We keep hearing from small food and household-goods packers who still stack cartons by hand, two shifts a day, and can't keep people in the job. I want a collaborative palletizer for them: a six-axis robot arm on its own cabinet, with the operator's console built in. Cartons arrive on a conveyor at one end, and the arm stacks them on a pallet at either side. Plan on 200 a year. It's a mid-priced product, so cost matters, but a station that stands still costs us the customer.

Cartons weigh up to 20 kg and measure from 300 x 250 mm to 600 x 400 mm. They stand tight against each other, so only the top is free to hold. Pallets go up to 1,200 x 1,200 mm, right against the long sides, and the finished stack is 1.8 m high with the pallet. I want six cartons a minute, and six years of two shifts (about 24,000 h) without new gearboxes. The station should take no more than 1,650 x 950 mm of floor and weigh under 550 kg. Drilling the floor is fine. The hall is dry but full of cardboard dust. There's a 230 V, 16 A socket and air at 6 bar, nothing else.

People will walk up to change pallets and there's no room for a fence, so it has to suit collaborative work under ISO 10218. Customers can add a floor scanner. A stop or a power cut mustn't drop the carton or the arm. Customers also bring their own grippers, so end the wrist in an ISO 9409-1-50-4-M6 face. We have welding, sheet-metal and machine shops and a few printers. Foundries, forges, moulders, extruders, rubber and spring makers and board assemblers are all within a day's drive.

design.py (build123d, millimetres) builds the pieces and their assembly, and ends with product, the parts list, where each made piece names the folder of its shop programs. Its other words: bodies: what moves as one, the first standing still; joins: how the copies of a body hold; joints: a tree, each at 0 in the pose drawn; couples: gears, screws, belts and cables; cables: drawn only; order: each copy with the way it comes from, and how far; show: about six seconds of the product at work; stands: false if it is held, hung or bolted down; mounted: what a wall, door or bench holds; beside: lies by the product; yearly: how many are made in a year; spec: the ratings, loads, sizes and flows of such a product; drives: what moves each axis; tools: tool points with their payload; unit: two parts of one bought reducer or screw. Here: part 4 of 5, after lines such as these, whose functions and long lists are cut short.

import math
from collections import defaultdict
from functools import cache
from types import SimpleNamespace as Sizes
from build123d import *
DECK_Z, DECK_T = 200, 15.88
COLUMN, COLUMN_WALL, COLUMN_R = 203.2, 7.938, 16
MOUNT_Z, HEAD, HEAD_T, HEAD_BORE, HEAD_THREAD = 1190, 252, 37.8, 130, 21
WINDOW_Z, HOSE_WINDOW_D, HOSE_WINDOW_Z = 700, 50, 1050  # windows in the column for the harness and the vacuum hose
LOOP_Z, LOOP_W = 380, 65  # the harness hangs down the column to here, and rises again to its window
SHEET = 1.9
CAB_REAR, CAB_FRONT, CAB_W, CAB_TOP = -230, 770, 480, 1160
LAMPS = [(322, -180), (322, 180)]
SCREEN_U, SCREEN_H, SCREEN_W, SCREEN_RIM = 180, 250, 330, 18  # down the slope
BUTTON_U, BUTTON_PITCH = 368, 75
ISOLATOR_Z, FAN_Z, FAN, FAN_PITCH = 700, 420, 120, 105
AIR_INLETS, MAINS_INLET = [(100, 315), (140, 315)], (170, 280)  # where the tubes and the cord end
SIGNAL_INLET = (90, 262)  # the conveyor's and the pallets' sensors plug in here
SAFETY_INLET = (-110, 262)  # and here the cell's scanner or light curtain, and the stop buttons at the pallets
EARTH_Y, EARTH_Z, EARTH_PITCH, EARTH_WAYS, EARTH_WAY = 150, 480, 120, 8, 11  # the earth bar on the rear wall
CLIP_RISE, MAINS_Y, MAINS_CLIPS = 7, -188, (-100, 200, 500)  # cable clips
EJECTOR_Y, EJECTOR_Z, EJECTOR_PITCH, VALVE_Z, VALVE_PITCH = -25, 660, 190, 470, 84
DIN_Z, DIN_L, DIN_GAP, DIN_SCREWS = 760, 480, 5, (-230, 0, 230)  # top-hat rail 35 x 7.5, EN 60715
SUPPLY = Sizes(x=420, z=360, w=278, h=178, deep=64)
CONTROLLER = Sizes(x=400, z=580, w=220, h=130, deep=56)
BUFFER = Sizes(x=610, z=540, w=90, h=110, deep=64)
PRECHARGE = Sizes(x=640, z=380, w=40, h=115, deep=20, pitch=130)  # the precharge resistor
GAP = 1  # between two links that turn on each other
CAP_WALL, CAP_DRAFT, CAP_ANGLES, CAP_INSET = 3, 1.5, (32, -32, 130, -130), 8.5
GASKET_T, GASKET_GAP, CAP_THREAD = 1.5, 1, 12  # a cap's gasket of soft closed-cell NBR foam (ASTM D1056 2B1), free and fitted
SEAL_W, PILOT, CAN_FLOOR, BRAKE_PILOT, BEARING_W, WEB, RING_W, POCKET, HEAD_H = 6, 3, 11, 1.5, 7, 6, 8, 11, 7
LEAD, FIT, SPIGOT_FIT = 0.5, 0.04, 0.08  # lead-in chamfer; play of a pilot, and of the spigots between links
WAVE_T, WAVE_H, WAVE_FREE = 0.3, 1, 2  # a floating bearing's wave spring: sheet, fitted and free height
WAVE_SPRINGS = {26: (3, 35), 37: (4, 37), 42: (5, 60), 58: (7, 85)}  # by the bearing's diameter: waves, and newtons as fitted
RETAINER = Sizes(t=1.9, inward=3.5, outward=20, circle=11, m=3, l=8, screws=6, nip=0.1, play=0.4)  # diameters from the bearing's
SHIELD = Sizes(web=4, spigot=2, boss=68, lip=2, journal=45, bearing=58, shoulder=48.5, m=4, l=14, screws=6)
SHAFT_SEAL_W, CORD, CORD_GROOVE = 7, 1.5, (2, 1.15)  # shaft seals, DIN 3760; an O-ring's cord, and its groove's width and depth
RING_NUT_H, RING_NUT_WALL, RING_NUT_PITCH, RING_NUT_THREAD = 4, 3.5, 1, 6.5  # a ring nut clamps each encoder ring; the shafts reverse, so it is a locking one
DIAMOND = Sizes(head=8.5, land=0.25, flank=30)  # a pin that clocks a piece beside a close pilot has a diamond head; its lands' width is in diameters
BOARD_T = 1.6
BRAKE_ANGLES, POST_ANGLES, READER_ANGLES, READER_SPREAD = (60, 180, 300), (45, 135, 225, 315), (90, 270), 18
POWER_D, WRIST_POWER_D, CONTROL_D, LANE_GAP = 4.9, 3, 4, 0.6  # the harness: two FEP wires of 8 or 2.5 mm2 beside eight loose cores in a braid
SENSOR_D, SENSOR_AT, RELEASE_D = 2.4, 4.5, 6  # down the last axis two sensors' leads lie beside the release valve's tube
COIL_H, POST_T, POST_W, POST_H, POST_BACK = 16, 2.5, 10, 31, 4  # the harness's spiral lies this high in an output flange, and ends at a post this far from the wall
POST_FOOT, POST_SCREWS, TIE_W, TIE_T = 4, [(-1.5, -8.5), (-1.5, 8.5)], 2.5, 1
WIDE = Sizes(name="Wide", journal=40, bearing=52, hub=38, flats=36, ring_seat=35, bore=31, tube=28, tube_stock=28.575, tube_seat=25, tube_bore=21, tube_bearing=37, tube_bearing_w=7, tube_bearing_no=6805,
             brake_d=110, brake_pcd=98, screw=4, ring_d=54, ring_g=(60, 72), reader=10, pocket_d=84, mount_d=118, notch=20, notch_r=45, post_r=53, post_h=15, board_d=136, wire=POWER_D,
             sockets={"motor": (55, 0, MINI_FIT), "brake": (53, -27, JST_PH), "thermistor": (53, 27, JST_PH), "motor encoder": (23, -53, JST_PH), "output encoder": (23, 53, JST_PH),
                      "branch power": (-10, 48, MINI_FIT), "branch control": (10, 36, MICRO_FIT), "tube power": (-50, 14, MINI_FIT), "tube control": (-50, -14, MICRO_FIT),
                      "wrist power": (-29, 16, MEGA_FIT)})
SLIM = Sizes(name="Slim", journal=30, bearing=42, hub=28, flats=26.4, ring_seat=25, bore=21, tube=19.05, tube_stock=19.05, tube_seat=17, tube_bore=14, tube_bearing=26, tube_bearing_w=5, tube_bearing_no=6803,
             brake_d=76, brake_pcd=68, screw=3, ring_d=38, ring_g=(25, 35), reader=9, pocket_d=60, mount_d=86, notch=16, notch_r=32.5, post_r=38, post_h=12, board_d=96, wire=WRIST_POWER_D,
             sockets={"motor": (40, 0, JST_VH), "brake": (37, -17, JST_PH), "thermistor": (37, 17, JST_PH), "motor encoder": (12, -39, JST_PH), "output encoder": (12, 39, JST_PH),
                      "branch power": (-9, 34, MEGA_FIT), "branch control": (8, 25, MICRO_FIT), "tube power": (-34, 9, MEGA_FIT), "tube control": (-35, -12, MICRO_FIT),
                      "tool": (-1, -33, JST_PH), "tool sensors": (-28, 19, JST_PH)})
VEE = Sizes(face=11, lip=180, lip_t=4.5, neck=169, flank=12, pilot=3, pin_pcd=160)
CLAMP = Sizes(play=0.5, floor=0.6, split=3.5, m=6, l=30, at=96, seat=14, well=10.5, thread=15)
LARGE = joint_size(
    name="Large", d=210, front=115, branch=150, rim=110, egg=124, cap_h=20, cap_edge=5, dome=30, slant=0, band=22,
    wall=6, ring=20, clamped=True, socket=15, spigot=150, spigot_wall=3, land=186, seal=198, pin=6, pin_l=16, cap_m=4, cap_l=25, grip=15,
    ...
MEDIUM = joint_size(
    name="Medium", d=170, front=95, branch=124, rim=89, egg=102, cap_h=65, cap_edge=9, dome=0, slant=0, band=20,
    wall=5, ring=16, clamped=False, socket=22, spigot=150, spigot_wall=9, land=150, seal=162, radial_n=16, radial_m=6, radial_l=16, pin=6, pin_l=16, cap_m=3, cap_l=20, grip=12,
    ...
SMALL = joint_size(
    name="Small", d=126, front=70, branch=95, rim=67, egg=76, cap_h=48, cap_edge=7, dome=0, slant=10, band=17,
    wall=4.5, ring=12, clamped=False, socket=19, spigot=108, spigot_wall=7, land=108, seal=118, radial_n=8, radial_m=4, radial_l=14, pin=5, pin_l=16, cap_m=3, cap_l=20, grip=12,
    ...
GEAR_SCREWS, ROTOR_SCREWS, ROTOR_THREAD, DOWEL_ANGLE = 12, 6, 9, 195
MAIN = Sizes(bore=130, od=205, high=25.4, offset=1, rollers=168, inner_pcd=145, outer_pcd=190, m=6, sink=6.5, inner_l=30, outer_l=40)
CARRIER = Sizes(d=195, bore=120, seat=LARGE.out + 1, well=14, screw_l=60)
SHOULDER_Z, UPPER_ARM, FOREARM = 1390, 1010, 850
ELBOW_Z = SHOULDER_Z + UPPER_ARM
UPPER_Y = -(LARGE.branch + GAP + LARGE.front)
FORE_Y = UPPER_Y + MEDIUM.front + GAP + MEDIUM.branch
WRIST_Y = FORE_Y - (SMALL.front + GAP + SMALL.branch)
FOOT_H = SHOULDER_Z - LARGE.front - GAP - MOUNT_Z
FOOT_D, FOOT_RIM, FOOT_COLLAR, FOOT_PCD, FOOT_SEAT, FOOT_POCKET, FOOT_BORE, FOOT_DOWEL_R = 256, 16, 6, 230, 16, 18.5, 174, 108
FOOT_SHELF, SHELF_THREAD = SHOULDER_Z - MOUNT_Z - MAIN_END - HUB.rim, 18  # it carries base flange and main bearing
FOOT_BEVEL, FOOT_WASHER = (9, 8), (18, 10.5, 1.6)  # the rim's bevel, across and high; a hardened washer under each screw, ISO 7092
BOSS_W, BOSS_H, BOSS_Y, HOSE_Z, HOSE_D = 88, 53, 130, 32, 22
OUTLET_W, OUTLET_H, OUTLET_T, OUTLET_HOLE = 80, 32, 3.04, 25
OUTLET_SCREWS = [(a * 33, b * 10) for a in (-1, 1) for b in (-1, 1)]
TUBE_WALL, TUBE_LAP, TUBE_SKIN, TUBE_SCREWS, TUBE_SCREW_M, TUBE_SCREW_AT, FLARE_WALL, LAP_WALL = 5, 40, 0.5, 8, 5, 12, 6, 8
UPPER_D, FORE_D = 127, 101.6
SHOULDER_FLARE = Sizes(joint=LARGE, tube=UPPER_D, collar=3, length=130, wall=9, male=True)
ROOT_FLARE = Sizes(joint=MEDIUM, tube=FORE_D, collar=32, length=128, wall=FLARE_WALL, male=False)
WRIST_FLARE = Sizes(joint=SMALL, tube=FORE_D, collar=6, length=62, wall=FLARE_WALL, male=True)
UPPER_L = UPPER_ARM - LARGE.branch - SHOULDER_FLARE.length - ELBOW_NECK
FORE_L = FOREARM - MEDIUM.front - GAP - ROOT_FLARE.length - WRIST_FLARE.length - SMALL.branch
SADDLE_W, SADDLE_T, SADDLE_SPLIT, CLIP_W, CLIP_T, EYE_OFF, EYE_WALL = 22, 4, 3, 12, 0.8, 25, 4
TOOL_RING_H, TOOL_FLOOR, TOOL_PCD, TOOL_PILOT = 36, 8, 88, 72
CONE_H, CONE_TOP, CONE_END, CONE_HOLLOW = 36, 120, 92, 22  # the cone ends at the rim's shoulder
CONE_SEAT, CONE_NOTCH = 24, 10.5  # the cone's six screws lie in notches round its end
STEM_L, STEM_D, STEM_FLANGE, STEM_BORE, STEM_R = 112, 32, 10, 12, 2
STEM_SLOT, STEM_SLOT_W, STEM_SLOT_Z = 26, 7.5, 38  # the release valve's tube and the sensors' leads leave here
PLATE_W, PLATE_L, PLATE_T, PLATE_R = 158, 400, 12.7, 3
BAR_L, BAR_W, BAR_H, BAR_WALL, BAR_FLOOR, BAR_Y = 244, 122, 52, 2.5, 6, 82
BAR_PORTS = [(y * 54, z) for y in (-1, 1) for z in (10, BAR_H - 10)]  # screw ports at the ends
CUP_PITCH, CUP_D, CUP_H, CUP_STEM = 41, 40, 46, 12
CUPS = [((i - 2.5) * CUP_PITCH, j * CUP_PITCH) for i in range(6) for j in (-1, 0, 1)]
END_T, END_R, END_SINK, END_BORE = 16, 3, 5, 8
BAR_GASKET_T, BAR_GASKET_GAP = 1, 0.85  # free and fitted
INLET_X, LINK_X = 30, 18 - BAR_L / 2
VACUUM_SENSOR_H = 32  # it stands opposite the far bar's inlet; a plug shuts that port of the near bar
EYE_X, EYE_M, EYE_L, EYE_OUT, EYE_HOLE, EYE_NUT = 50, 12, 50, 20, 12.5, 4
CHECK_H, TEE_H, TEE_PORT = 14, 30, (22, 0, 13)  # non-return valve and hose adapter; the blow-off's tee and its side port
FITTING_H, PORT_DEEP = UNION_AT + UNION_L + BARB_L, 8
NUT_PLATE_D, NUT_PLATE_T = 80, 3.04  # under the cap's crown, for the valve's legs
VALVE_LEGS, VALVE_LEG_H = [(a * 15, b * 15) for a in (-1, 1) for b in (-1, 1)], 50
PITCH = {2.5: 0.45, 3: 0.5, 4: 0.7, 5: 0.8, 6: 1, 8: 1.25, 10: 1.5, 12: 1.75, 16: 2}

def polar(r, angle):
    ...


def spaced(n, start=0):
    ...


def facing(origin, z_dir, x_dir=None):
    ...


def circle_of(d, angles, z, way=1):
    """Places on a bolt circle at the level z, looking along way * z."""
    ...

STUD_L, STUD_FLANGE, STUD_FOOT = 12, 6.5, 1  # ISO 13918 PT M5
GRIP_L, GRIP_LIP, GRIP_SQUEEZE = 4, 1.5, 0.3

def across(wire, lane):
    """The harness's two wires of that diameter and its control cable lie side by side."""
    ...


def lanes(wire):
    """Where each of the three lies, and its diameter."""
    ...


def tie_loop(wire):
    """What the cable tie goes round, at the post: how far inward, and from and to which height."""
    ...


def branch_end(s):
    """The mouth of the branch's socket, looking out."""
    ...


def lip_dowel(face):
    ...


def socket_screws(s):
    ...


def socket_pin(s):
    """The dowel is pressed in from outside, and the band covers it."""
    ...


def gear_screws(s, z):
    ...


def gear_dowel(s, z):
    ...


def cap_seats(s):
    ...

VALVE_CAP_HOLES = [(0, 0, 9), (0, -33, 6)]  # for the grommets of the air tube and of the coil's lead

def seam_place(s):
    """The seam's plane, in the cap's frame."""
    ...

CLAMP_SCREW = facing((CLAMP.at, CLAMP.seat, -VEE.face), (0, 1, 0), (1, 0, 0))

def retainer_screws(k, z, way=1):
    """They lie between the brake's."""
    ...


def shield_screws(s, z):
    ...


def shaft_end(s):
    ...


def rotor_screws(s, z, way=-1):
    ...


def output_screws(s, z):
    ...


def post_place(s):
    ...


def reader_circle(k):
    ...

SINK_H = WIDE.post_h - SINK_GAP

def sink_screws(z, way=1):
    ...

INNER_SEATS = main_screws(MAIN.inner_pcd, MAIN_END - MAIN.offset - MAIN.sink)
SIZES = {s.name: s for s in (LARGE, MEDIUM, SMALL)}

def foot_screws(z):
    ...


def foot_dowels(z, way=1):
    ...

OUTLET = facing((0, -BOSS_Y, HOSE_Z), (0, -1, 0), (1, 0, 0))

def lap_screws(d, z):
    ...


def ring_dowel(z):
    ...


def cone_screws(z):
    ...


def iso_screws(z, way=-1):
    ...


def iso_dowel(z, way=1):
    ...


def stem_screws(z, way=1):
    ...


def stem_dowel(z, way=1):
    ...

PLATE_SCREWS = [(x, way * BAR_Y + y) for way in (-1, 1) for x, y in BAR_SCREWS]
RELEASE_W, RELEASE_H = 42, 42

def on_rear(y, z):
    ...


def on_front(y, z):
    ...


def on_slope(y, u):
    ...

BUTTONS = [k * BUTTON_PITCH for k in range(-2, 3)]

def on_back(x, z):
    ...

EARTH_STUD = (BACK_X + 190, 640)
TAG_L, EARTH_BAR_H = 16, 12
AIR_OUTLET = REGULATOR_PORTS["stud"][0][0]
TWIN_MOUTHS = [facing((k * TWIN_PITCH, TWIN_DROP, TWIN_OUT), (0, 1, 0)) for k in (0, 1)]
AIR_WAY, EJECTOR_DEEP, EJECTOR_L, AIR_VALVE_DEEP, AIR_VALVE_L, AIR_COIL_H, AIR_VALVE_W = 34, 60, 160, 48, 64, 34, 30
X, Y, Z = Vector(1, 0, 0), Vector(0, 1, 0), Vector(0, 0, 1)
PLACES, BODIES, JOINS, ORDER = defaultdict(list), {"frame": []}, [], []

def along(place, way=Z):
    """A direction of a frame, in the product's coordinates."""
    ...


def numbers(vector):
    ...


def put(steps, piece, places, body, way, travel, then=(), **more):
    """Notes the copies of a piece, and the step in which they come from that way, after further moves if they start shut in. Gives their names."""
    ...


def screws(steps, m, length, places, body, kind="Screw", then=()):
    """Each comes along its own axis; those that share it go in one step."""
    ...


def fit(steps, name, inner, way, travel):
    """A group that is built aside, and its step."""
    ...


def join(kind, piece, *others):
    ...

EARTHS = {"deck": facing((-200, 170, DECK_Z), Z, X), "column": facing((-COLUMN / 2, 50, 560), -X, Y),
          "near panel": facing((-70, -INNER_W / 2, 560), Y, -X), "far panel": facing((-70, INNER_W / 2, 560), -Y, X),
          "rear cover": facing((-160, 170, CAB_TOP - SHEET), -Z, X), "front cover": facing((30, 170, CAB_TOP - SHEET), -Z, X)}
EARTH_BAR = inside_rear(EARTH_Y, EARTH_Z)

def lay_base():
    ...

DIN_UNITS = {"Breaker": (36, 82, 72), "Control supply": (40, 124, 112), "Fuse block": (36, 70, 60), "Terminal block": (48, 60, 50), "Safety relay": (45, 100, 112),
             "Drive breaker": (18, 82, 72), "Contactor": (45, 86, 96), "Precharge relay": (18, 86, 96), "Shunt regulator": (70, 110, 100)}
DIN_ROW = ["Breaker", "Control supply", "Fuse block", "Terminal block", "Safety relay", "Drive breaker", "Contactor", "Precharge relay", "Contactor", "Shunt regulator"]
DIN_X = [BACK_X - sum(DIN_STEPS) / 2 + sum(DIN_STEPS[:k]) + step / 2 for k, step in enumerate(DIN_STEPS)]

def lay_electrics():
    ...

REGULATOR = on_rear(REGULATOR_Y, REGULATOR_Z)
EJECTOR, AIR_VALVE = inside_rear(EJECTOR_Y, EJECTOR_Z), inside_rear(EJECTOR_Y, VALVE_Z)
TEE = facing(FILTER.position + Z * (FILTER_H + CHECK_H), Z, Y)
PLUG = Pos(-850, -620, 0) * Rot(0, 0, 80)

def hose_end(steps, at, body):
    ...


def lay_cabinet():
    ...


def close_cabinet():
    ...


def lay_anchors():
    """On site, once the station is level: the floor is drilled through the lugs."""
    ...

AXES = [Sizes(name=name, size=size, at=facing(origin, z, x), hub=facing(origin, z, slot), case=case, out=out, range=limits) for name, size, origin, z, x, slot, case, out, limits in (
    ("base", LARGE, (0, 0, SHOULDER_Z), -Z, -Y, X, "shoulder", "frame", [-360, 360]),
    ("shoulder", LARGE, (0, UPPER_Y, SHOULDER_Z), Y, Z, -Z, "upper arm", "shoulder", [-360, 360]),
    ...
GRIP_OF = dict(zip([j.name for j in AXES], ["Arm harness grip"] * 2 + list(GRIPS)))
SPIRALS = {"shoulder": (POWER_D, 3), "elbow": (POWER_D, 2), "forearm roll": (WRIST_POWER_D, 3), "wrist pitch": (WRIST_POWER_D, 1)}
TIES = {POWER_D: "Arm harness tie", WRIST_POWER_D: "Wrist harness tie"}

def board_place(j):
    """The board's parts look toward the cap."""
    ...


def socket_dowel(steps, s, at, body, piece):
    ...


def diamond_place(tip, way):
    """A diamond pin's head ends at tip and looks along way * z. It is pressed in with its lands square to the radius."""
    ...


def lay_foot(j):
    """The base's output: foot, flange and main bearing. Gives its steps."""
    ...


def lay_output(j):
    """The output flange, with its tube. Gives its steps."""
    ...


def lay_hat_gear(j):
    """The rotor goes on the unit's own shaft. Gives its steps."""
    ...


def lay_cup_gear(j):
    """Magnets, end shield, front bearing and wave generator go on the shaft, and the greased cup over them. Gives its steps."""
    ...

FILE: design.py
def lay_joint(j):
    """One joint, built on the bench, without its cap. Gives its steps. The screws of arm and gripper, but for the caps', are set with thread locker."""
    s, k, g, at, spin = j.size, j.size.kit, j.size.gear, j.at, j.name + " rotor"
    n, w, front, steps = s.name, k.name, along(j.at), []
    level = lambda z: at * Pos(0, 0, z)
    flipped = lambda z: at * facing((0, 0, z), -Z, X)
    among = lambda places: [at * p for p in places]
    reach = s.front - s.mount_end + 10
    j.housing = put(steps, f"{s.shell} housing", at, j.case, None, 0)
    mouth, base = at * branch_end(s), j is AXES[0]
    if s.clamped:
        join("press", j.housing, put(steps, f"Diamond pin {s.pin}x{s.pin_l}", mouth * diamond_place(lip_dowel(s.pin_l / 2 - VEE.face), 1), j.case, along(mouth), s.pin_l))
    elif not s.flared:
        socket_dowel(steps, s, mouth * socket_pin(s), j.case, j.housing)

    motor = []
    can = put(motor, f"{n} motor can", at, j.case, None, 0)
    if not s.shielded:
        put(motor, f"{w} rotor wave spring", level(s.floor - BEARING_W - WAVE_H), j.case, front, 110)
    put(motor, f"{w} rotor bearing outer", level(s.floor - BEARING_W), j.case, front, 110)
    put(motor, f"{w} rotor bearing inner", level(s.floor - BEARING_W), spin, None, 0)
    retainer = level(max(s.floor, s.can_floor))
    put(motor, f"{w} bearing retainer", retainer, j.case, front, 110)
    screws(motor, RETAINER.m, RETAINER.l, [retainer * p for p in retainer_screws(k, RETAINER.t)], j.case, "Button screw")
    j.stator = put(motor, f"{n} stator", level(s.stack_end), j.case, front, 110)
    put(motor, f"{n} winding", [level(s.stack_top), flipped(s.stack_end)], j.case, None, 0)
    join("glue", can, j.stator)
    fit(steps, j.name + " motor", motor, front, reach)
    join("press", can, put(steps, f"Diamond pin {s.dowel}x{4 * s.dowel}", at * diamond_place(gear_dowel(s, s.seat + DIAMOND.head - LEAD)[0], 1), j.case, front, 80))

    fit(steps, j.name + " gear", lay_cup_gear(j) if s.shielded else lay_hat_gear(j), front, reach)
    if base:  # its main bearing is sealed
        put(steps, "Bearing carrier", at, j.case, front, 30)
        screws(steps, g.m, CARRIER.screw_l, among(gear_screws(s, CARRIER.seat)), j.case)
    else:
        screws(steps, g.m, g.l, among(gear_screws(s, s.seat + g.ft)), j.case)
        join("press", j.housing, put(steps, f"{n} lip seal", level(s.out - 1), j.case, front, 15))

    put(steps, f"{n} brake", level(s.brake_top), j.case, -front, reach)
    put(steps, f"{n} brake disc", level(s.brake_top), spin, None, 0)
    put(steps, f"{w} motor encoder ring", level(shaft_end(s)), spin, -front, 90)
    put(steps, f"Ring nut M{k.ring_seat}", flipped(shaft_end(s) + 1 + RING_NUT_H), spin, -front, 90)  # it clamps encoder ring, brake hub and inner ring
    holder = []
    put(holder, f"{w} encoder mount", level(s.brake_end), j.case, None, 0)
    seat = level(s.brake_end - POCKET - k.tube_bearing_w)
    put(holder, f"{w} tube wave spring", seat * Pos(0, 0, -WAVE_H), j.case, front, 25)
    put(holder, f"{w} tube bearing outer", seat, j.case, front, 25)
    put(holder, f"{w} tube bearing inner", seat, j.out, None, 0)
    for place in (level(s.brake_end - POCKET) * Rot(0, 0, READER_ANGLES[0]), flipped(s.mount_end) * Rot(0, 0, -READER_ANGLES[1])):
        put(holder, f"{w} read head", place, j.case, along(place), 20)
        screws(holder, 2.5, 10, [place * p for p in circle_of(reader_circle(k), (-READER_SPREAD, READER_SPREAD), HEAD_H - 3)], j.case)
    fit(steps, j.name + " encoders", holder, -front, 90)
    screws(steps, k.screw, 5 * round((s.mount_h + s.brake_h + 9) / 5), among(circle_of(k.brake_pcd, BRAKE_ANGLES, s.mount_end, -1)), j.case)

    if s.shielded:  # grease holds it in its groove
        put(steps, "Output O-ring", j.hub * Pos(0, 0, s.out - CORD_GROOVE[1] / 2), j.out, front, 30)
    fit(steps, j.name + " output", lay_foot(j) if base else lay_output(j), front, s.front - s.tube_end + 15)
    if base:
        screws(steps, MAIN.m, MAIN.inner_l, among(INNER_SEATS), j.case, then=[front * FOOT_SHELF])
    screws(steps, g.om, g.ol, among(output_screws(s, s.out + s.disc)), j.out, then=[front * FOOT_H] * base)
    if j.name in SPIRALS:
        place = j.hub * post_place(s)
        post = put(steps, "Harness post", place, j.out, front, 30)
        screws(steps, 3, 10, [place * Pos(x, y, POST_FOOT) for x, y in POST_SCREWS], j.out)
        join("tie", put(steps, TIES[SPIRALS[j.name][0]], place, j.out, None, 0, in_place="tied"), post)
    put(steps, f"{w} output encoder ring", level(s.mount_end), j.out, -front, 60)
    put(steps, f"Ring nut M{k.tube_seat}", flipped(s.mount_end - HEAD_H + RING_NUT_H), j.out, -front, 60)

    if k is WIDE:
        block = put(steps, "Heat block", flipped(s.mount_end), j.case, -front, 60)
        screws(steps, 4, 20, among(sink_screws(s.mount_end - SINK_H, -1)), j.case, "Sunk screw")
        join("glue", block, put(steps, "Thermal pad", flipped(s.mount_end - SINK_H), j.case, -front, 30))  # by its own tack
    put(steps, f"Standoff M3x{k.post_h}", among(circle_of(2 * k.post_r, POST_ANGLES, s.mount_end, -1)), j.case, -front, 20)
    board = put(steps, f"{w} drive board", board_place(j), j.case, -front, 30)
    screws(steps, 3, 6, among(circle_of(2 * k.post_r, POST_ANGLES, s.board - BOARD_T, -1)), j.case)
    join("press", board, put(steps, GRIP_OF[j.name], at * facing((0, 0, s.board - BOARD_T), -Z, -X), j.case, -front, 15))
    return steps


def close_joint(j):
    """The cap goes on once the harness is plugged in. Its screws have a dry locking patch, since liquid locker cracks ABS."""
    s, back = j.size, -along(j.at)
    seam = j.at * facing((0, 0, -s.rim), -Z, X)
    put(ORDER, f"{s.shell} gasket", seam * seam_place(s), j.case, back, 30)
    cap = seam * Pos(0, 0, GASKET_GAP)
    if j is AXES[-1]:
        fit(ORDER, "valve cap", lay_valve_cap(cap, j.case), back, 50)
    else:
        put(ORDER, f"{s.shell} cap", cap, j.case, back, 50)
    screws(ORDER, s.cap_m, s.cap_l, [cap * seat for seat in cap_seats(s)], j.case, then=[back * s.d, Y * 2 * s.d] * (j is AXES[0]))  # the base's lie under the elbow


def lay_valve_cap(cap, body):
    steps, crown, up = [], cap * Pos(0, 0, SMALL.cap_h), along(cap)
    shell = put(steps, "Valve cap", cap, body, None, 0)
    for piece, (x, y, _) in zip(("Tube grommet", "Lead grommet"), VALVE_CAP_HOLES):
        join("snap", put(steps, piece, crown * Pos(x, y), body, up, 10), shell)
    put(steps, "Nut plate", crown * Pos(0, 0, -CAP_WALL - NUT_PLATE_T), body, -up, 60)
    put(steps, f"Standoff M3x{VALVE_LEG_H}", [crown * Pos(x, y) for x, y in VALVE_LEGS], body, up, 12)
    valve = crown * Pos(0, 0, VALVE_LEG_H)
    put(steps, "Release valve", valve, body, up, 10)
    put(steps, "Release coil", valve * Pos(0, 0, RELEASE_H), body, None, 0)
    screws(steps, 3, 10, [valve * Pos(x, y, 5) for x, y in VALVE_LEGS], body, then=[up * 2 * RELEASE_H])
    return steps


def stick_band(steps, s, mouth, body, *pieces):
    """A slit strip, sprung open and stuck on."""
    join("glue", put(steps, f"{s.name} band", mouth * Pos(0, 0, -s.band) * Rot(0, 0, 90), body, None, 0, in_place="opened"), *pieces)


def close_socket(steps, s, mouth, body, piece):
    """The radial screws of a socket, and the band over them."""
    screws(steps, s.radial_m, s.radial_l, [mouth * at for at in socket_screws(s)], body, "Sunk screw")
    stick_band(steps, s, mouth, body, piece)


def close_clamp(steps, mouth, body, *ends):
    """The two halves, with greased flanks, their screws, and the band over them."""
    sides = [mouth * Rot(0, 0, turn) for turn in spaced(2)]
    halves = [put(steps, "Link clamp", at, body, along(at, Y), LARGE.r) for at in sides]
    screws(steps, CLAMP.m, CLAMP.l, [at * CLAMP_SCREW for at in sides], body)
    for half in halves:
        join("clamp", half, *ends)
    stick_band(steps, LARGE, mouth, body, *halves)


def lay_link(piece, d, length, start, flares, body, eye, joint=None):
    """A tube that runs up the z of start, with two hose bands. Bonded and screwed into each end is a flare whose slot or dowel points its way, or the joint's own."""
    steps, ends = [], (start * facing((0, 0, 0), -Z, X), start * Pos(0, 0, length))
    tube = put(steps, piece, start, body, None, 0)
    for (name, f, pin), end in zip(flares, ends):
        seam = facing((end * Pos(0, 0, f.length)).position, along(end), pin)
        flare = put(steps, name, seam, body, along(end), TUBE_LAP + 5)
        join("glue", tube, flare)
        if not f.male:
            socket_dowel(steps, f.joint, seam * socket_pin(f.joint), body, flare)
    if joint:
        fit(steps, joint.name + " joint", lay_joint(joint), along(start), TUBE_LAP + 5)
        join("glue", tube, joint.housing)
    for end in ends:
        screws(steps, TUBE_SCREW_M, 12, [end * at for at in lap_screws(d, -TUBE_SCREW_AT)], body, "Sunk screw")
    for z in (TUBE_SCREW_AT, length - TUBE_SCREW_AT):
        at, link = start * Pos(0, 0, z) * Rot(0, 0, eye), piece.split()[0]
        halves = [put(steps, f"{link} hose eye", at, body, along(at, X), 70), put(steps, f"{link} hose liner", at * Rot(0, 0, 180), body, -along(at, X), 70)]
        join("clamp", put(steps, f"{link} hose clip", at * Rot(0, 0, 35), body, None, 0, in_place="opened"), *halves)
    return steps


FOOT = Pos(0, 0, MOUNT_Z)
UPPER_TUBE = facing((0, UPPER_Y, SHOULDER_Z + LARGE.branch + SHOULDER_FLARE.length), Z, X)
FORE_TUBE = facing((-MEDIUM.front - GAP - ROOT_FLARE.length, FORE_Y, ELBOW_Z), -X, Z)
TOOL_RING = Pos(-FOREARM, WRIST_Y, ELBOW_Z - SMALL.front - GAP)
TOOL_FLANGE = TOOL_RING * Pos(0, 0, -TOOL_RING_H)
STEM = TOOL_FLANGE * Pos(0, 0, -CONE_H)
PLATE = STEM * Pos(0, 0, -STEM_L)
BARS = [PLATE * Pos(0, way * BAR_Y, -PLATE_T - BAR_H) for way in (-1, 1)]
HOSE_END = BARS[0] * Pos(INLET_X, 0, BAR_H + CHECK_H)


def lay_arm():
    base, shoulder, elbow, roll, pitch, tool = AXES
    mouth = lambda j: j.at * branch_end(j.size)
    join("press", "Head plate-1", *put(ORDER, "Dowel 8x20", foot_dowels(MOUNT_Z - 10), "frame", Z, 15))
    fit(ORDER, "base joint", lay_joint(base), Z, 20)
    for at in foot_screws(MOUNT_Z + FOOT_SEAT):  # they go in from the side, under the housing
        aside = [Vector(at.position.X, at.position.Y) / 2]
        put(ORDER, "Hardened washer M10", at, "frame", Z, BOSS_H, aside)
        screws(ORDER, 10, 35, [at * Pos(0, 0, FOOT_WASHER[2])], "frame", then=aside)
    put(ORDER, "Hose outlet", FOOT * OUTLET, "frame", -Y, 10)
    screws(ORDER, 4, 10, [FOOT * OUTLET * Pos(x, y, OUTLET_T) for x, y in OUTLET_SCREWS], "frame", "Button screw")
    join("press", "Foot-1", put(ORDER, "Hose sleeve", FOOT * OUTLET * Pos(0, 0, OUTLET_T), "frame", -Y, 25))
    fit(ORDER, "shoulder joint", lay_joint(shoulder), -Y, 40)
    close_clamp(ORDER, mouth(base), "shoulder", base.housing, "Large output flange-1")
    fit(ORDER, "upper arm", lay_link("Upper tube", UPPER_D, UPPER_L, UPPER_TUBE, [("Shoulder flare", SHOULDER_FLARE, Y)], "upper arm", 0, elbow), Z, 40)
    close_clamp(ORDER, mouth(shoulder), "upper arm", shoulder.housing, "Shoulder flare-1")
    fit(ORDER, "forearm roll joint", lay_joint(roll), Y, 40)
    close_socket(ORDER, MEDIUM, mouth(roll), "elbow", roll.housing)
    fit(ORDER, "forearm", lay_link("Forearm tube", FORE_D, FORE_L, FORE_TUBE, [("Forearm root", ROOT_FLARE, Z), ("Wrist flare", WRIST_FLARE, -Y)], "forearm", 0), -X, 40)
    close_socket(ORDER, MEDIUM, FORE_TUBE * facing((0, 0, -ROOT_FLARE.length), -Z, X), "forearm", "Forearm root-1")
    fit(ORDER, "wrist pitch joint", lay_joint(pitch), -X, 40)
    close_socket(ORDER, SMALL, mouth(pitch), "forearm", pitch.housing)
    fit(ORDER, "tool roll joint", lay_joint(tool), -Y, 40)
    close_socket(ORDER, SMALL, mouth(tool), "wrist", tool.housing)
    for j in AXES:
        close_joint(j)

    steps = []
    flange = put(steps, "Tool flange", TOOL_FLANGE, "tool", None, 0)
    join("press", flange, put(steps, "Diamond pin 5x16", TOOL_FLANGE * diamond_place(ring_dowel(8)[0], 1), "tool", Z, 15))
    collar = put(steps, "Tool ring", TOOL_RING, "tool", Z, 15)
    screws(steps, 5, 35, [TOOL_FLANGE * at for at in cone_screws(-CONE_SEAT)], "tool")
    socket_dowel(steps, SMALL, TOOL_RING * socket_pin(SMALL), "tool", collar)
    fit(ORDER, "tool flange", steps, -Z, 40)
    close_socket(ORDER, SMALL, TOOL_RING, "tool", "Tool ring-1")
    steps = []
    stem = put(steps, "Stem", STEM, "tool", None, 0)
    join("press", stem, put(steps, "Diamond pin 6x16", STEM * diamond_place(iso_dowel(7)[0], 1), "tool", Z, 15),
         put(steps, "Diamond pin 6x16", PLATE * diamond_place(stem_dowel(-8)[0], -1), "tool", -Z, 15))
    fit(ORDER, "stem", steps, -Z, 20)
    screws(ORDER, 6, 20, [STEM * at for at in iso_screws(-STEM_FLANGE)], "tool")


def lay_gripper():
    steps = []
    put(steps, "Gripper plate", PLATE, "tool", None, 0)
    put(steps, "Photocell", PLATE * Pos(EYE_X, 0), "tool", Z, EYE_L)
    for z, way in ((0, Z), (-PLATE_T - EYE_NUT, -Z)):
        put(steps, "Photocell nut", PLATE * Pos(EYE_X, 0, z), "tool", way, EYE_L / 2)
    for k, at in enumerate(BARS):
        bar = []
        put(bar, "Vacuum bar", at, "tool", None, 0)
        for way in (-1, 1):
            end = at * facing((way * BAR_L / 2, 0, BAR_H / 2), way * X, way * Y)
            put(bar, "Bar gasket", end, "tool", way * X, 10)
            put(bar, "Bar cover", end * Pos(0, 0, BAR_GASKET_GAP), "tool", way * X, 10)
            screws(bar, 4, 20, [end * Pos(y, z - BAR_H / 2, BAR_GASKET_GAP + END_T - END_SINK) for y, z in BAR_PORTS], "tool")
        put(bar, "Cup stem", [at * Pos(x, y) for x, y in CUPS], "tool", -Z, 12)
        put(bar, "Suction cup", [at * Pos(x, y, -CUP_STEM) for x, y in CUPS], "tool", None, 0)
        put(bar, "Link elbow", at * Pos(LINK_X, 0, BAR_H) * Rot(0, 0, 90 - 180 * k), "tool", Z, 12)
        put(bar, ("Hose adapter", "Release fitting")[k], at * Pos(INLET_X, 0, BAR_H), "tool", Z, 12)
        put(bar, ("Port plug", "Vacuum sensor")[k], at * Pos(-INLET_X, 0, BAR_H), "tool", Z, 12)
        fit(steps, f"vacuum bar {k + 1}", bar, -Z, 40)
    screws(steps, 5, 18, [PLATE * Pos(x, y) for x, y in PLATE_SCREWS], "tool")
    hose_end(steps, HOSE_END, "tool")
    fit(ORDER, "gripper", steps, -Z, 40)
    screws(ORDER, 6, 25, [PLATE * at for at in stem_screws(-PLATE_T, -1)], "tool")


lay_base()
lay_electrics()
lay_cabinet()
lay_arm()
lay_gripper()
close_cabinet()
lay_anchors()


# ================================================================ cables and hoses
# Rails
#   230 V 16 A   plug, gland, isolator, breaker C16, drive supply; 3 x 1.5 mm2. The cord's earth goes to the earth bar,
#                and from there 2.5 mm2 to deck, column, each panel and cover, and by the terminal block to the backplate.
#   48 V motors  drive supply (62 A at most), drive breaker C40, two contactors in series, shunt regulator (52 V), then from board to
#                board on 8 mm2 and latched 50 A plugs. J4's board feeds the wrist through a 20 A fuse, on 2.5 mm2 and 23 A plugs.
#                The controller keeps the sum of the drives under 3 kW, and its mean under 1.5 kW.
#                Precharge: the safety relay closes the first contactor and the precharge relay, whose 10 ohm fill the boards' 3.5 mF
#                with 4.8 A at most (35 ms). After 0.3 s the second contactor closes, on under 0.5 V, and the relay opens. The mirror
#                contacts of all three must show open before a reset.
#   48 V control drive supply, fuse 10 A, buffer battery, then three fuses; no stop cuts it:
#                6.3 A  control supply, whose 24 V feed controller, screen, safety relay and fan;
#                1 A    logic of the six boards, with the encoders, the gripper's sensors and the release valve;
#                2.5 A  through the safety relay's contacts: the brake rail (2 A with all six open), STO A and STO B.
#                Logic and brake rail on two cores each, STO A, STO B and the CAN pair share the control cable, 8 x 0.25 mm2. It has no
#                0 V core, so no drive current can stray into it: if the power wire's return opens, the boards beyond go dead and their
#                brakes close. Each board has fuses of its own for logic, brake and valve.
#   Off          The main switch's auxiliary contact tells the buffer, and the buffer the controller, which shuts the ejector's air, unless a carton hangs, and
#                shuts down. After 20 s (0.5 Wh) the buffer cuts its battery off, and all is dead. If the mains fails while the switch is
#                on, the buffer holds the rail for 15 min and then does the same.
# Top speed is reached with a weakened field. Motor currents, rms, continuous and peak, and the motor's three cores:
#   J1, J2  0.23 N m/A, 39 and 55 A, 8 mm2;   J3, J4  0.21 N m/A, 20 and 42 A, 2.5 mm2;   J5, J6  0.21 N m/A, 6 and 10 A, 1 mm2.
# Each board has two processors with separate regulators and CAN transceivers. One drives the motor from the motor's encoder and
# watches the winding's thermistor; the other checks it against the output's encoder. Both read the currents, and with the
# controller's two channels they limit speed, position and, from current and the gear's wind-up, force. Both count and store the
# turns, and a joint starts only if counts and rings agree. The controller switches the air valves and the lamps, and reads the start
# button, the signal socket and the ejector's vacuum switch.
# To let go, the ejector stops and the second air valve blows 10 l/s into the hose, above the non-return valve: hose, bars and cups,
# 3.3 l, are full in 0.25 s. The release valve opens with it, and vents what is too much.
# Stop: the stop button, or a scanner, light curtain or further stop button on the safety socket, opens both channels of the safety
# relay; the scanner's outer field, or the lack of a scanner, holds the tool to 250 mm/s. The controller halts the arm, and after a second the relay drops the
# contactors, the brake rail, STO A (the gate drivers' supply) and STO B (their enable). The brakes hang on no rail that a motor can
# feed, so they close whatever a board does. Each coil also has two transistors in series, one for each processor, which test them.
# Its current dies against a suppressor in 30 ms, in which the stretched arm sinks 3 mm.
# The ejector's air valve latches and the non-return valve shuts the hose, so a carton stays on the cups.
# To free a person: with the key turned and the left push button held, the relay closes the brake rail alone, and the joint that is
# chosen on the screen opens in short pulses. That needs neither drive power nor mains.
# At each axis the harness is held twice, and is free between: 1.5 m at the base, where it hangs as a loop in the column, and with their
# spirals 1.3 m at the shoulder, 1 at the elbow, 1.2 at the forearm's roll and 0.6 at the wrist's pitch; the sensors' leads have 0.7,
# and the release valve's tube swivels in its push-in fittings.
# The harness is laid in link by link as the arm is built; its contacts are threaded bare and then clicked into their plugs.
# A cable of several cores is one line; the plugs at the boards and the last board's bus terminator aren't drawn
SIGNAL_D, THIN_LEAD_D, BEND = 2.2, 1.5, 3.2  # the bends' radius is in diameters
CHAIN = ["#c0281e rubber", "black rubber", "#6a3fa0 rubber"]  # 48 V, 0 V, control
LANDINGS, DIVE_TURN, DIVE_STAGGER = (60, 53, 46), 20, 6  # on their way to the branch: angles at the board's rim, turn down to the motor, steps where they bend in
HELIX_R, HELIX_FROM, HELIX_TO, HELIX_TURNS = 24, 82, 124, 4  # the sensors' leads in the tool flange, in the last joint's frame
CABLES = []


def rounded(d, *corners):
    """The stations (body, point, direction) of a run through corners (body, point), each rounded."""
    points = [Vector(p) for _, p in corners]
    ways = [(b - a).normalized() for a, b in zip(points, points[1:])]
    through = [(corners[0][0], points[0], ways[0])]
    for (body, _), p, a, b in zip(corners[1:], points[1:], ways, ways[1:]):
        half = math.radians(a.get_angle(b)) / 2
        if half < 0.03:
            through.append((body, p, (a + b).normalized()))
            continue
        back, rise = BEND * d * math.tan(half), BEND * d * (1 / math.cos(half) - 1)
        through += [(body, p - a * back, a), *[(body, p + (b - a).normalized() * rise, (a + b).normalized())] * (half > 0.5), (body, p + b * back, b)]
    return through + [(corners[-1][0], points[-1], ways[-1])]


def cable(d, finish, *corners):
    hose(d, finish, *rounded(d, *corners))


def hose(d, finish, *stations):
    """A free curve through stations (body, point) or (body, point, direction)."""
    points = [Vector(s[1]) for s in stations]
    way = lambda k: Vector(stations[k][2]) if len(stations[k]) > 2 else (points[k + 1] - points[k]).normalized() + (points[k] - points[k - 1]).normalized()
    CABLES.append({"d": d, "finish": finish, "through": [[s[0], numbers(points[k]), numbers(way(k).normalized())] for k, s in enumerate(stations)]})


def spot(place, x=0.0, y=0.0, z=0.0):
    return (place * Pos(x, y, z)).position


def fixed(*points):
    return [("frame", p) for p in points]


def from_socket(j, name, d, x, y, pole=0.0):
    """Up through a plug, and over to x, y of the board; the poles lie along y."""
    u, v, (high, pitch) = j.size.kit.sockets[name]
    crest = BOARD_T + high + BEND * d
    return [(j.case, spot(board_place(j), *p)) for p in ((u, v + pole * pitch, BOARD_T), (u, v + pole * pitch, crest), (x, y, crest))]


def lane_from(j, side, wire, lane, x, y):
    power = f"{side} power" if wire == j.size.kit.wire else "wrist power"
    return from_socket(j, f"{side} control", CONTROL_D, x, y) if lane == 2 else from_socket(j, power, wire, x, y, 0.5 - lane)


def by_tube(j, wire, lane):
    """From the board, through its grip, and down the hollow axis to the tube's mouth."""
    s, y = j.size, across(wire, lane)
    return lane_from(j, "tube", wire, lane, 0, -y) + [(j.case, spot(j.at, 0, y, s.board)), (j.out, spot(j.at, 0, y, s.out + s.disc))]


def by_motor(j, wire, lane):
    """Over the board's rim, and down beside the motor."""
    s, rim = j.size, polar(j.size.kit.board_d / 2 + 4, LANDINGS[lane])
    way = [spot(j.at, rim[0], -rim[1], s.board + 4), spot(j.at, *polar(s.dive, DIVE_TURN - LANDINGS[lane]), s.floor - CAN_FLOOR - 4)]
    return lane_from(j, "branch", wire, lane, *rim) + [(j.case, p) for p in way]


def by_branch(j, wire, lane, row):
    """On into the branch, where the three lie in a row that way."""
    s = j.size
    return by_motor(j, wire, lane) + [(j.case, spot(j.at, s.branch - s.socket - DIVE_STAGGER * (2 - lane), 0, 0) + row * across(wire, lane))]


def coil_place(j, lane):
    """Radius and level at the post; the three cables lie one above the other."""
    s, wire = j.size, SPIRALS[j.name][0]
    return s.post - tie_loop(wire)[0] / 2, s.out + s.disc + COIL_H + across(wire, lane) - across(wire, 0)


def spiral(j, lane):
    """Stations from the tube's mouth: a bend outward, a bend to the right, and on clockwise to the post."""
    (wire, whole), (outer, level) = SPIRALS[j.name], coil_place(j, lane)
    station = lambda point, way: (j.out, spot(j.at, *point), along(j.at, Vector(way)))
    y, second = across(wire, 0) - BEND * wire, BEND * tie_loop(wire)[0]
    first, start = across(wire, lane) - y, math.degrees(math.atan2(y, -second))
    stations = [station((0, y + u, level - first + v), (0, -v, u)) for u, v in (polar(first, a) for a in (0, 45, 90))]
    stations += [station((u - second, y + v, level), (v, -u, 0)) for u, v in (polar(second, start * k / 3) for k in (1, 2, 3))]
    post = math.degrees(math.atan2(along(j.hub, X).dot(along(j.at, Y)), along(j.hub, X).dot(along(j.at, X))))
    inner, sweep = math.hypot(second, y) + second, 360 * whole + (start - post) % 360
    count = round(sweep / 45)
    return stations + [station((u, v, level), (v, -u, 0)) for k in range(1, count + 1) for u, v in [polar(inner + (outer - inner) * k / count, start - sweep * k / count)]]


def from_post(j, lane, onward):
    """Corners from the post: round the wall, up out of the spiral, and to the first of the onward ones."""
    (r, level), goal = coil_place(j, lane), Plane(j.hub).to_local_coords(Vector(onward[0][1]))
    turns = [(r, 0, level), (r / math.cos(math.radians(12)), -12, level), (r - 2 * lane, -50, level + 7 + lane), (r - 7 * lane, -88, min((level + goal.Z) / 2 + 4, level + 35))]
    return [(j.out, spot(j.hub, *polar(u, a), z)) for u, a, z in turns] + onward


def wire_joint(j):
    """The leads from under the board come round its rim."""
    s, k = j.size, j.size.kit
    inside = lambda x, y, z: (j.case, spot(j.at, x, y, z))
    winding, back, rim = s.stack_end - s.motor.head, s.floor - CAN_FLOOR - 4, k.board_d / 2 + 4

    def lead(d, finish, name, over, level, *start, pole=0.0):
        """From its start to that level, up at the point 'over' of the board, and down into its socket."""
        cable(d, finish, *start, inside(over[0], -over[1], level), *from_socket(j, name, d, *over, pole)[::-1])

    u, _, (_, pitch) = k.sockets["motor"]
    for pole, angle in ((1, -120), (0, 0), (-1, 120)):
        x, y = polar(0.6 * s.core, angle)
        lead(s.core, "#d9781e rubber", "motor", (u + 2 * BEND * s.core + 1, pole * pitch), s.board + 4, inside(s.lead_r + x, y, winding), inside(s.lead_r + x, y, back), pole=pole)
    x, y = polar(s.lead_hole / 2 - THIN_LEAD_D / 2 - 0.1, -60)
    lead(THIN_LEAD_D, "white rubber", "thermistor", (rim, k.sockets["thermistor"][1]), s.board + 4, inside(s.lead_r + x, y, winding), inside(s.lead_r + x, y, s.mount_end))
    for lane in range(2):
        y, z = k.notch / 2 - 1 - 2 * lane, s.brake_top - s.brake_h / 2
        lead(THIN_LEAD_D, CHAIN[1 - lane], "brake", (rim, k.sockets["brake"][1] + 2 * lane - 1), s.board + 4, inside(k.notch_r + 2, y, z), inside(k.mount_d / 2 + 4, y, z), pole=lane - 0.5)
    r, (u, _, _), under = reader_circle(k) / 2, k.sockets["motor encoder"], s.mount_end - BEND * SIGNAL_D
    lead(SIGNAL_D, "grey rubber", "motor encoder", (u, -rim - 2), under, inside(0, r, s.brake_end - POCKET), inside(0, r, under))
    lead(SIGNAL_D, "grey rubber", "output encoder", (u, rim + 2), s.mount_end - HEAD_H / 2, inside(0, -r - k.reader / 2, s.mount_end - HEAD_H / 2))

def terminal(k, row, shift=0.0):
    """On the k-th unit of the rail: row 1 is the upper one."""
    _, high, deep = DIN_UNITS[DIN_ROW[k]]
    return spot(on_back(DIN_X[k], DIN_Z), shift, row * (high / 4 + 11.5), deep - 20)


def strip(unit, x):
    return spot(on_back(unit.x, unit.z), x, unit.h / 2 - 14, unit.deep + 12)


def ahead(p, y):
    return Vector(p.X, y, p.Z)


def jumper(d, finish, a, b, y):
    cable(d, finish, *fixed(a, ahead(a, y), ahead(b, y), b))


def behind(place, deep, d, finish, to, y, *by):
    """From the back of a panel's unit to a terminal."""
    cable(d, finish, *fixed(spot(place, 0, 0, -deep), spot(place, 0, 0, -deep - 5 * d), *by, ahead(to, y), to))


def wire_earths(green, cord, block):
    """From the earth bar. The leads to panels and covers hang slack, so that these can be set aside."""
    runs = [((-185, 170, 330), (-190, *MAINS_INLET), cord), ((-165, 185, 310), "deck"), ((-150, 170, 330), (-70, 195, 400), "far panel"), ((-140, 120, 500), (-140, -60, 500), (-100, -170, 330), "near panel"),
            ((-140, 115, 520), (190, 115, 520), (190, 20, 800), ahead(block, 20), block), ("column",), ((-150, 180, 800), (30, 180, 760), "front cover"), ((-175, 190, 860), (-120, 190, 800), "rear cover")]
    for k, (*by, end) in enumerate(runs):
        way = EARTH_BAR * Pos(0, (k - (EARTH_WAYS - 1) / 2) * EARTH_WAY, STUD_FOOT + EARTH_BAR_H)
        last = [spot(EARTHS[end], 0, TAG_L - 2, STUD_FOOT + z) for z in (40, 1)] if isinstance(end, str) else [end]
        cable(3, green, *fixed(way.position, spot(way, 0, 0, 30), *by, *last))


def wire_cabinet():
    red, black, grey, blue, green = CHAIN[0], CHAIN[1], "grey rubber", "#2f6fc0 rubber", "#7fae2b rubber"
    breaker, low, fuses, block, relay, cutout, first, precharge, second, shunt = range(len(DIN_ROW))
    inlet, switch, low_z = on_rear(*MAINS_INLET), on_front(0, ISOLATOR_Z), DECK_Z + CLIP_RISE
    hose(8, black, ("frame", spot(PLUG, 23, 0, 15), along(PLUG, X)), ("frame", (-790, -330, 5)), ("frame", (-722, -150, 40)), ("frame", (-640, -30, 180)), ("frame", (-560, 20, 214)),
         ("frame", (-457, 65, 219)), ("frame", (-392, 105, 238)), ("frame", (-335, 150, 272)), ("frame", spot(inlet, 0, 0, 40), X), ("frame", spot(inlet, 0, 0, -14), X))
    cable(8, black, *fixed(spot(inlet, 0, 0, -14), spot(inlet, 0, 0, -46), (-190, -10, low_z), (-190, MAINS_Y, low_z), (640, MAINS_Y, low_z), (640, -6, ISOLATOR_Z - 5), spot(switch, -6, -5, -55)))
    wire_earths(green, spot(inlet, 0, 0, -14), terminal(block, 1, -16))
    cable(8, black, *fixed(spot(switch, 5, 5, -55), spot(switch, 5, 5, -100), (600, -60, 880), ahead(terminal(breaker, 1), -20), terminal(breaker, 1)))
    jumper(8, black, terminal(breaker, -1), strip(SUPPLY, -105), -10)
    jumper(3, green, terminal(block, -1, -16), spot(on_back(*EARTH_STUD), 0, TAG_L - 2, 1), 10)
    jumper(3, green, terminal(block, -1, -20), strip(SUPPLY, -80), 40)
    for finish, a, b, y in ((red, strip(SUPPLY, 70), terminal(cutout, -1), 20), (red, terminal(cutout, 1), terminal(first, 1, 11), 30), (red, terminal(first, -1, 11), terminal(second, -1, 11), 30),
                            (red, terminal(second, 1), terminal(shunt, 1, -22), 30), (black, strip(SUPPLY, 100), terminal(shunt, -1), 25),
                            (red, strip(SUPPLY, 40), terminal(fuses, -1, -11), 0), (black, strip(SUPPLY, 20), terminal(block, -1, -6), 30)):
        jumper(POWER_D, finish, a, b, y)
    resistor = [spot(on_back(PRECHARGE.x, PRECHARGE.z), way * 10, PRECHARGE.h / 2 - 8, PRECHARGE.deep) for way in (-1, 1)]
    for a, b, y in ((terminal(second, -1), terminal(precharge, -1, 3), 50), (terminal(precharge, 1), resistor[0], 5), (resistor[1], terminal(second, 1, 11), 10)):  # across the second contactor
        jumper(WRIST_POWER_D, red, a, b, y)
    cable(3, grey, *fixed(spot(switch, 5, -5, -55), spot(switch, 5, -5, -80), ahead(strip(BUFFER, 20), 20), strip(BUFFER, 20)))  # the main switch's auxiliary contact
    for d, a, b, y in ((5, terminal(fuses, -1), strip(BUFFER, -10), -20), (5, strip(BUFFER, 10), terminal(fuses, -1, 11), -30),  # to the battery and back
                       (4, terminal(fuses, 1, -11), terminal(low, 1), 30), (4, terminal(low, -1), terminal(block, -1, 2), 20),  # 48 V in, 24 V out
                       (3, terminal(fuses, 1), terminal(block, 1, -6), 70), (3, terminal(fuses, 1, 11), terminal(relay, 1, -16), 30),  # logic; brakes and STO
                       (5, terminal(relay, 1, -8), terminal(block, 1, 4), 15), (5, terminal(block, -1, 10), strip(CONTROLLER, 80), 45),  # the relay's rails; 24 V and CAN
                       (3, terminal(relay, -1, 16), terminal(first, -1, -11), 35), (3, terminal(relay, -1, 10), terminal(second, -1, -11), 25),  # coils and mirror contacts
                       (3, terminal(relay, -1, 5), terminal(precharge, -1, -4), 15), (4, terminal(relay, -1), strip(CONTROLLER, 65), 20),
                       (3, strip(BUFFER, -20), strip(CONTROLLER, 87), 55)):  # mains failed, shut down
        jumper(d, grey, a, b, y)
    for y, to in zip(BUTTONS, (strip(CONTROLLER, 10), *[terminal(relay, 1, shift) for shift in (0, 6, 12, 18)])):
        behind(on_slope(y, BUTTON_U), 40, 4, grey, to, -30, (600, -40, 860))
    behind(on_slope(0, SCREEN_U), 42, 6, blue, strip(CONTROLLER, 50), -45)
    for way, finish in ((1, red), (-1, black)):
        behind(on_front(3 * way, FAN_Z), SHEET + 25, 2, finish, terminal(block, -1, 18 + 2 * way), 3 * way - 20)
    for x, y in LAMPS:
        behind(Pos(x, y, CAB_TOP), 22, 4, grey, strip(CONTROLLER, y / 30 - 20), -55, (x - 40, -55, 1000))
    clipped = -COLUMN / 2 - CLIP_RISE
    coils = [spot(AIR_VALVE, x, y, AIR_VALVE_DEEP + AIR_COIL_H) for x, y in ((0, -1.6), (AIR_VALVE_W, 1.6))]
    for start, x in zip((*coils, spot(EJECTOR, 0, -40, EJECTOR_DEEP)), (-74, -80, -66)):
        cable(3, grey, *fixed(start, (-130, start.Y, start.Z), (-130, clipped, start.Z), (200, clipped, start.Z), ahead(strip(CONTROLLER, x), -20), strip(CONTROLLER, x)))
    behind(on_rear(*SIGNAL_INLET), 22, 5, grey, strip(CONTROLLER, -87), 40, (-140, 105, 300), (-140, 125, 430), (130, 125, 430), (180, 40, 490))
    behind(on_rear(*SAFETY_INLET), 22, 5, grey, terminal(relay, -1, -12), -60, (-150, -130, 430), (170, -130, 430))
    for lane, start in enumerate((terminal(shunt, 1), terminal(shunt, 1, 22), terminal(block, 1, 16))):  # the harness ends on screw terminals, so the arm lifts off with it
        off, d = lanes(POWER_D)[lane]
        loop = [(x, y, z - off) for x, y, z in ((280, -80, WINDOW_Z), (170, 0, WINDOW_Z), (LOOP_W + off, 0, WINDOW_Z), (LOOP_W + off, 0, LOOP_Z), (-off, 0, LOOP_Z))]
        cable(d, CHAIN[lane], *fixed(start, ahead(start, -80), (start.X - 40, -80, WINDOW_Z - off), *loop), *by_tube(AXES[0], POWER_D, lane)[::-1])

    # Air: shut-off valve, regulator, mist separator and twin elbow; then a tube and a bulkhead for each valve, and from them ejector and blow-off
    loops = (("#e4e4e2 plastic", 1, [(-289, -52, 320), (-298, -58, 279), (-322, -30, 252), (-339, 5, 264), (-335, 60, 284), (-312, 94, 307)], (-178, 55, 325)),
             ("#85888c plastic", 0, [(-276, -52, 315), (-290, -56, 276), (-314, -15, 250), (-329, 30, 260), (-327, 90, 280), (-308, 132, 305)], (-158, 85, 308)))
    for (finish, side, loop, inside), inlet, x in zip(loops, AIR_INLETS, (AIR_VALVE_W, 0)):
        bulkhead, valve_in = on_rear(*inlet), spot(AIR_VALVE, x, -AIR_VALVE_L / 2, AIR_WAY)
        hose(8, finish, ("frame", spot(REGULATOR * AIR_OUTLET * TWIN_MOUTHS[side]), -Z), *fixed(*loop), ("frame", spot(bulkhead, 0, 0, 26), X), ("frame", spot(bulkhead, 0, 0, -14), X))
        hose(8, blue, ("frame", spot(bulkhead, 0, 0, -14), X), ("frame", inside, -Y), ("frame", valve_in - Z * 40, Z), ("frame", valve_in, Z))
    cable(8, blue, *fixed(spot(AIR_VALVE, 0, AIR_VALVE_L / 2, AIR_WAY), spot(EJECTOR, 0, -EJECTOR_L / 2, AIR_WAY)))
    blow, port = spot(AIR_VALVE, AIR_VALVE_W, AIR_VALVE_L / 2, AIR_WAY), spot(TEE, *TEE_PORT)
    cable(8, blue, *fixed(blow, blow + Z * 30, blow + (0, 45, 110), port + Y * 53, port))


def wire_sensors(j):
    """Two leads pass the last axis beside the release valve's tube, wind round it in the tool flange, and leave by the stem's slot."""
    s, (u, v, (high, _)) = j.size, SLIM.sockets["tool sensors"]
    crest, mouth, out = BOARD_T + high + BEND * SENSOR_D + 1, s.out + s.disc, STEM_SLOT_Z + 4
    ends = {-1: [(-INLET_X, BAR_Y, out), (-INLET_X, BAR_Y, VACUUM_SENSOR_H - PLATE_T)], 1: [(EYE_X - 20, 26, out), (EYE_X, 0, out), (EYE_X, 0, EYE_OUT)]}
    for side, end in ends.items():
        y, pole = -side * SENSOR_AT, u - side * 1.5
        board = [(pole, v, BOARD_T), (pole, v, crest), *[(-14, y, crest)] * (side > 0), (0, y, crest), (0, y, 0)]
        helix = [(*polar(r, side * 90 + turn), z) for r, turn, z in (
            (SENSOR_AT, 0, mouth), (SENSOR_AT, 0, HELIX_FROM), *[(HELIX_R, 60 * k, HELIX_FROM + (HELIX_TO - HELIX_FROM) * k / (6 * HELIX_TURNS)) for k in range(1, 6 * HELIX_TURNS)], (SENSOR_AT, 0, HELIX_TO))]
        stem = [(*polar(SENSOR_AT, 90 - side * turn), z) for turn, z in ((90, STEM_L), (54, STEM_L - 22), (18, out + 24), (18, out))]
        cable(SENSOR_D, "grey rubber", *[(j.case, spot(board_place(j), *p)) for p in board], *[(j.out, spot(j.at, *p)) for p in helix],
              *[(j.out, spot(PLATE, *p)) for p in (*stem, (side * 1.4, 26, out), *end)])


def wire_arm():
    base, shoulder, elbow, roll, pitch, tool = AXES
    for j in AXES:
        wire_joint(j)
    for a, b, hollow in ((base, shoulder, shoulder), (shoulder, elbow, None), (elbow, roll, elbow), (roll, pitch, roll), (pitch, tool, pitch)):
        wire, row = b.size.kit.wire, along((hollow or a).at, Y)
        for lane, (off, d) in enumerate(lanes(wire)):
            if not hollow:
                cable(d, CHAIN[lane], *by_branch(a, wire, lane, row), *by_branch(b, wire, lane, row)[::-1])
                continue
            onward = by_motor(a if hollow is b else b, wire, lane)[::-1]
            if hollow is roll:  # along the forearm
                onward = [(roll.out, spot(FORE_TUBE) + row * off), *by_branch(b, wire, lane, row)[::-1]]
            hose(d, CHAIN[lane], *rounded(d, *by_tube(hollow, wire, lane))[:-1], *spiral(hollow, lane), *rounded(d, *from_post(hollow, lane, onward))[1:])

    crown = tool.at * facing((0, 0, -SMALL.rim - GASKET_GAP - SMALL.cap_h), -Z, X)
    u, v, _ = SLIM.sockets["tool"]
    lead = VALVE_CAP_HOLES[1][1]
    hose(3, "black rubber", ("wrist", spot(crown, 0, -19, VALVE_LEG_H + RELEASE_H + 16), along(crown, -Y)), ("wrist", spot(crown, 0, lead, VALVE_LEG_H + RELEASE_H), -Z),
         ("wrist", spot(crown, 0, lead, -CAP_WALL), -Z), ("wrist", spot(board_place(tool), u, v, BOARD_T), -Z))
    slot = STEM_SLOT_Z - STEM_SLOT / 2 + 5
    cable(RELEASE_D, "#2f6fc0 rubber", ("wrist", spot(crown, 0, 0, VALVE_LEG_H)), ("wrist", spot(tool.at, 0, 0, SMALL.mount_end)),
          *[("tool", spot(PLATE, *p)) for p in ((0, 0, slot), (0, 45, slot), (INLET_X, BAR_Y, slot), (INLET_X, BAR_Y, 16 - PLATE_T))])
    wire_sensors(tool)
    cable(12, "black rubber", *[("tool", spot(at, LINK_X, 22 - 44 * k, BAR_H + 15)) for k, at in enumerate(BARS)])

    # The vacuum hose: filter, column, foot, then outside the arm to the near bar
    mouth, port = spot(FOOT * OUTLET, 0, 0, OUTLET_T), spot(TEE, 0, 0, TEE_H + FITTING_H)
    cable(HOSE_D, "black rubber", *fixed(port, (port.X, EJECTOR_Y, HOSE_WINDOW_Z), (0, EJECTOR_Y, HOSE_WINDOW_Z), (0, EJECTOR_Y, mouth.Z), mouth))
    eyes = lambda body, start, d, length: [(body, spot(start, d / 2 + EYE_OFF, 0, z), along(start)) for z in (TUBE_SCREW_AT, length - TUBE_SCREW_AT)]
    low, high = eyes("upper arm", UPPER_TUBE, UPPER_D, UPPER_L)
    near, far = eyes("forearm", FORE_TUBE, FORE_D, FORE_L)
    barb = spot(HOSE_END, 0, 0, FITTING_H)
    hose(HOSE_D, "black rubber", ("frame", mouth, -Y), ("frame", (6, -175, 1220)), ("shoulder", (30, -250, 1196)), ("shoulder", (38, -305, 1140)), ("shoulder", (-8, -375, 1088)),
         ("shoulder", (-68, -428, 1150)), ("upper arm", (-56, -448, 1265)), ("upper arm", (-18, -450, 1345)), ("upper arm", (30, -445, 1412)), ("upper arm", (82, -410, 1482)),
         ("upper arm", (100, -335, 1560)), low, ("upper arm", (81, UPPER_Y, 1935), Z), high, ("upper arm", (106, -255, 2280)), ("upper arm", (120, -235, 2380)),
         ("elbow", (104, -190, 2478)), ("elbow", (30, -125, 2526)), ("elbow", (-115, -58, 2514)), near, ("forearm", (-450, FORE_Y, 2467), -X), far, ("forearm", (-830, -52, 2498)),
         ("wrist", (-935, -100, 2508)), ("wrist", (-968, -200, 2480)), ("wrist", (-912, -288, 2400)), ("tool", (-840, -308, 2280)), ("tool", barb + Z * 8, -Z), ("tool", barb, -Z))


wire_cabinet()
wire_arm()


# ================================================================ what each piece is
WHITE, BLACK, CABINET, DARK = "#e9eaea paint", "#101114 plastic", "#dedfdd paint", "#17181a paint"
CAST, BAR, STEEL, THIN = "aluminium A356", "aluminium 6061-T6", "mild steel S235", "steel DC01"


def made(material, finish, *names, **more):
    return {name: {"folder": name.lower().replace(" ", "_"), "material": material, "finish": finish, **more} for name in names}


def bought(name, what, material, finish, grams, threads=(), **more):
    return {name: {"bought": what, "material": material, "finish": finish, "grams": grams, **({"threads": list(threads)} if threads else {}), **more}}


def thread(at, d, depth, pitch=None, male=False):
    """It runs down the z of its place."""
    return {"male": male, "d": d, "pitch": pitch or PITCH[d], "from": numbers(at.position), "to": numbers((at * Pos(0, 0, -depth)).position)}


def sized(what, sizes=SIZES):
    return [f"{name} {what}" for name in sizes]


def joint_units(s):
    g, m, n = s.gear, s.motor, s.name
    reducer = f"strain wave reducer, high-torque {'hat' if g.shaft else 'cup'}-type unit {g.size} with crossed roller bearing, {g.ratio} to 1, {g.nm} N m, bore {min(g.bore, g.way)}"
    motor = f"frameless torque motor {m.od} x {m.stack}, bore {m.bore}, {m.nm} N m, 48 V winding for {m.rpm} rpm, with thermistor"
    brake = f"spring-applied servo brake {s.brake_nm} N m, 48 V {s.brake_w} W, {s.kit.brake_d} x {s.brake_h}, hollow hub"
    return {
        **bought(f"{n} reducer housing", reducer, "alloy steel", "grey steel", g.grams[0], [thread(at, SHIELD.m, SHIELD.l) for at in shield_screws(s, s.back)] if s.shielded else ()),
        **bought(f"{n} reducer output", reducer, "bearing steel", "bright steel", g.grams[1], [thread(at, g.om, g.ol - s.disc + 3) for at in output_screws(s, s.out)]),
        **bought(f"{n} reducer input", reducer, "alloy steel", "bright steel", g.grams[2], () if s.shielded else [thread(at, g.im, ROTOR_THREAD) for at in rotor_screws(s, s.stub)]),
        **bought(f"{n} stator", motor, "laminated silicon steel", "steel", m.grams[0]),
        **bought(f"{n} winding", motor, "copper, potted", "copper", m.grams[1]),
        **bought(f"{n} rotor", motor, "steel ring with neodymium magnets", "nickel", m.grams[2]),
        **bought(f"{n} brake", brake, "mild steel S235", "blackened steel", round(0.9 * s.brake_g)),
        **bought(f"{n} brake disc", brake, "steel hub, disc with linings", "grey steel", round(0.1 * s.brake_g)),
        **bought(f"{n} lip seal", f"rotary lip seal {s.land} x {s.seal} x {SEAL_W}, NBR", "rubber NBR", "black rubber", round(s.d / 8))}


def thin_bearing(name, bore, outer):
    what = f"thin section deep groove ball bearing {bore} x {outer} x {BEARING_W}, shielded, greased for life"
    return {**bought(f"{name} outer", what, "bearing steel", "bright steel", round(outer * 0.42)), **bought(f"{name} inner", what, "bearing steel", "bright steel", round(bore * 0.28))}


def wave_spring(name, d):
    waves, newtons = WAVE_SPRINGS[d]
    return bought(name, f"wave spring washer {d - 0.4:g} x {d - 5} x {WAVE_T} for a bearing, {waves} waves, free height {WAVE_FREE}, {newtons} N at {WAVE_H}", "spring steel", "blackened steel", round(d / 65, 1), flexible=True)


def shaft_seal(name, shaft, bore, grams):
    return bought(name, f"rotary shaft seal {shaft} x {bore} x {SHAFT_SEAL_W}, DIN 3760 A, FKM", "rubber FKM", "#4a3327 rubber", grams)


def kit_units(k):
    w = k.name
    return {
        **thin_bearing(f"{w} rotor bearing", k.journal, k.bearing),
        **{f"{w} tube bearing {part}": {"bought": f"BEARING {k.tube_bearing_no}"} for part in ("outer", "inner")},
        **wave_spring(f"{w} tube wave spring", k.tube_bearing),
        **bought(f"{w} motor encoder ring", f"magnetic encoder ring {k.ring_d}, bore {k.ring_seat}, absolute track", "stainless steel 430", "blackened steel", k.ring_g[0]),
        **bought(f"{w} output encoder ring", f"magnetic encoder ring {k.ring_d}, bore {k.tube_seat}, absolute track", "stainless steel 430", "blackened steel", k.ring_g[1]),
        **bought(f"{w} tube bush", f"flanged PTFE bush {k.tube_bore} x {k.tube_bore - 2} x {2 * GRIP_L}", "PTFE", "white plastic", round(k.tube_bore / 13, 1)),
        **bought(f"{w} read head", f"absolute encoder read head for ring {k.ring_d}, 19 bit, SPI, 3.3 V", "PBT-GF30", "#1f6b3a plastic", 6)}


def standard_screws():
    """Cap and button screws are black; the countersunk ones are bright."""
    kinds = {"Screw": "ISO4762", "Sunk screw": "ISO10642", "Button screw": "ISO7380"}
    return {name: {"bought": f"{kinds[kind]} {size}", **({"finish": "blackened steel"} if kind != "Sunk screw" else {})}
            for name in PLACES for kind, _, size in [name.rpartition(" ")] if kind in kinds}


BARREL = lambda behind: [thread(Pos(), 22, behind, 1, True)]
BACKSIDE = lambda places, depth: [thread(facing((x, y, 0), -Z), 4, depth) for x, y in places]
PIPE = lambda size, depth, at=Pos(): [thread(at, size[0], depth, size[1], True)]
PORT = lambda size, at, depth=PORT_DEEP: [thread(at, size[0], depth, size[1])]
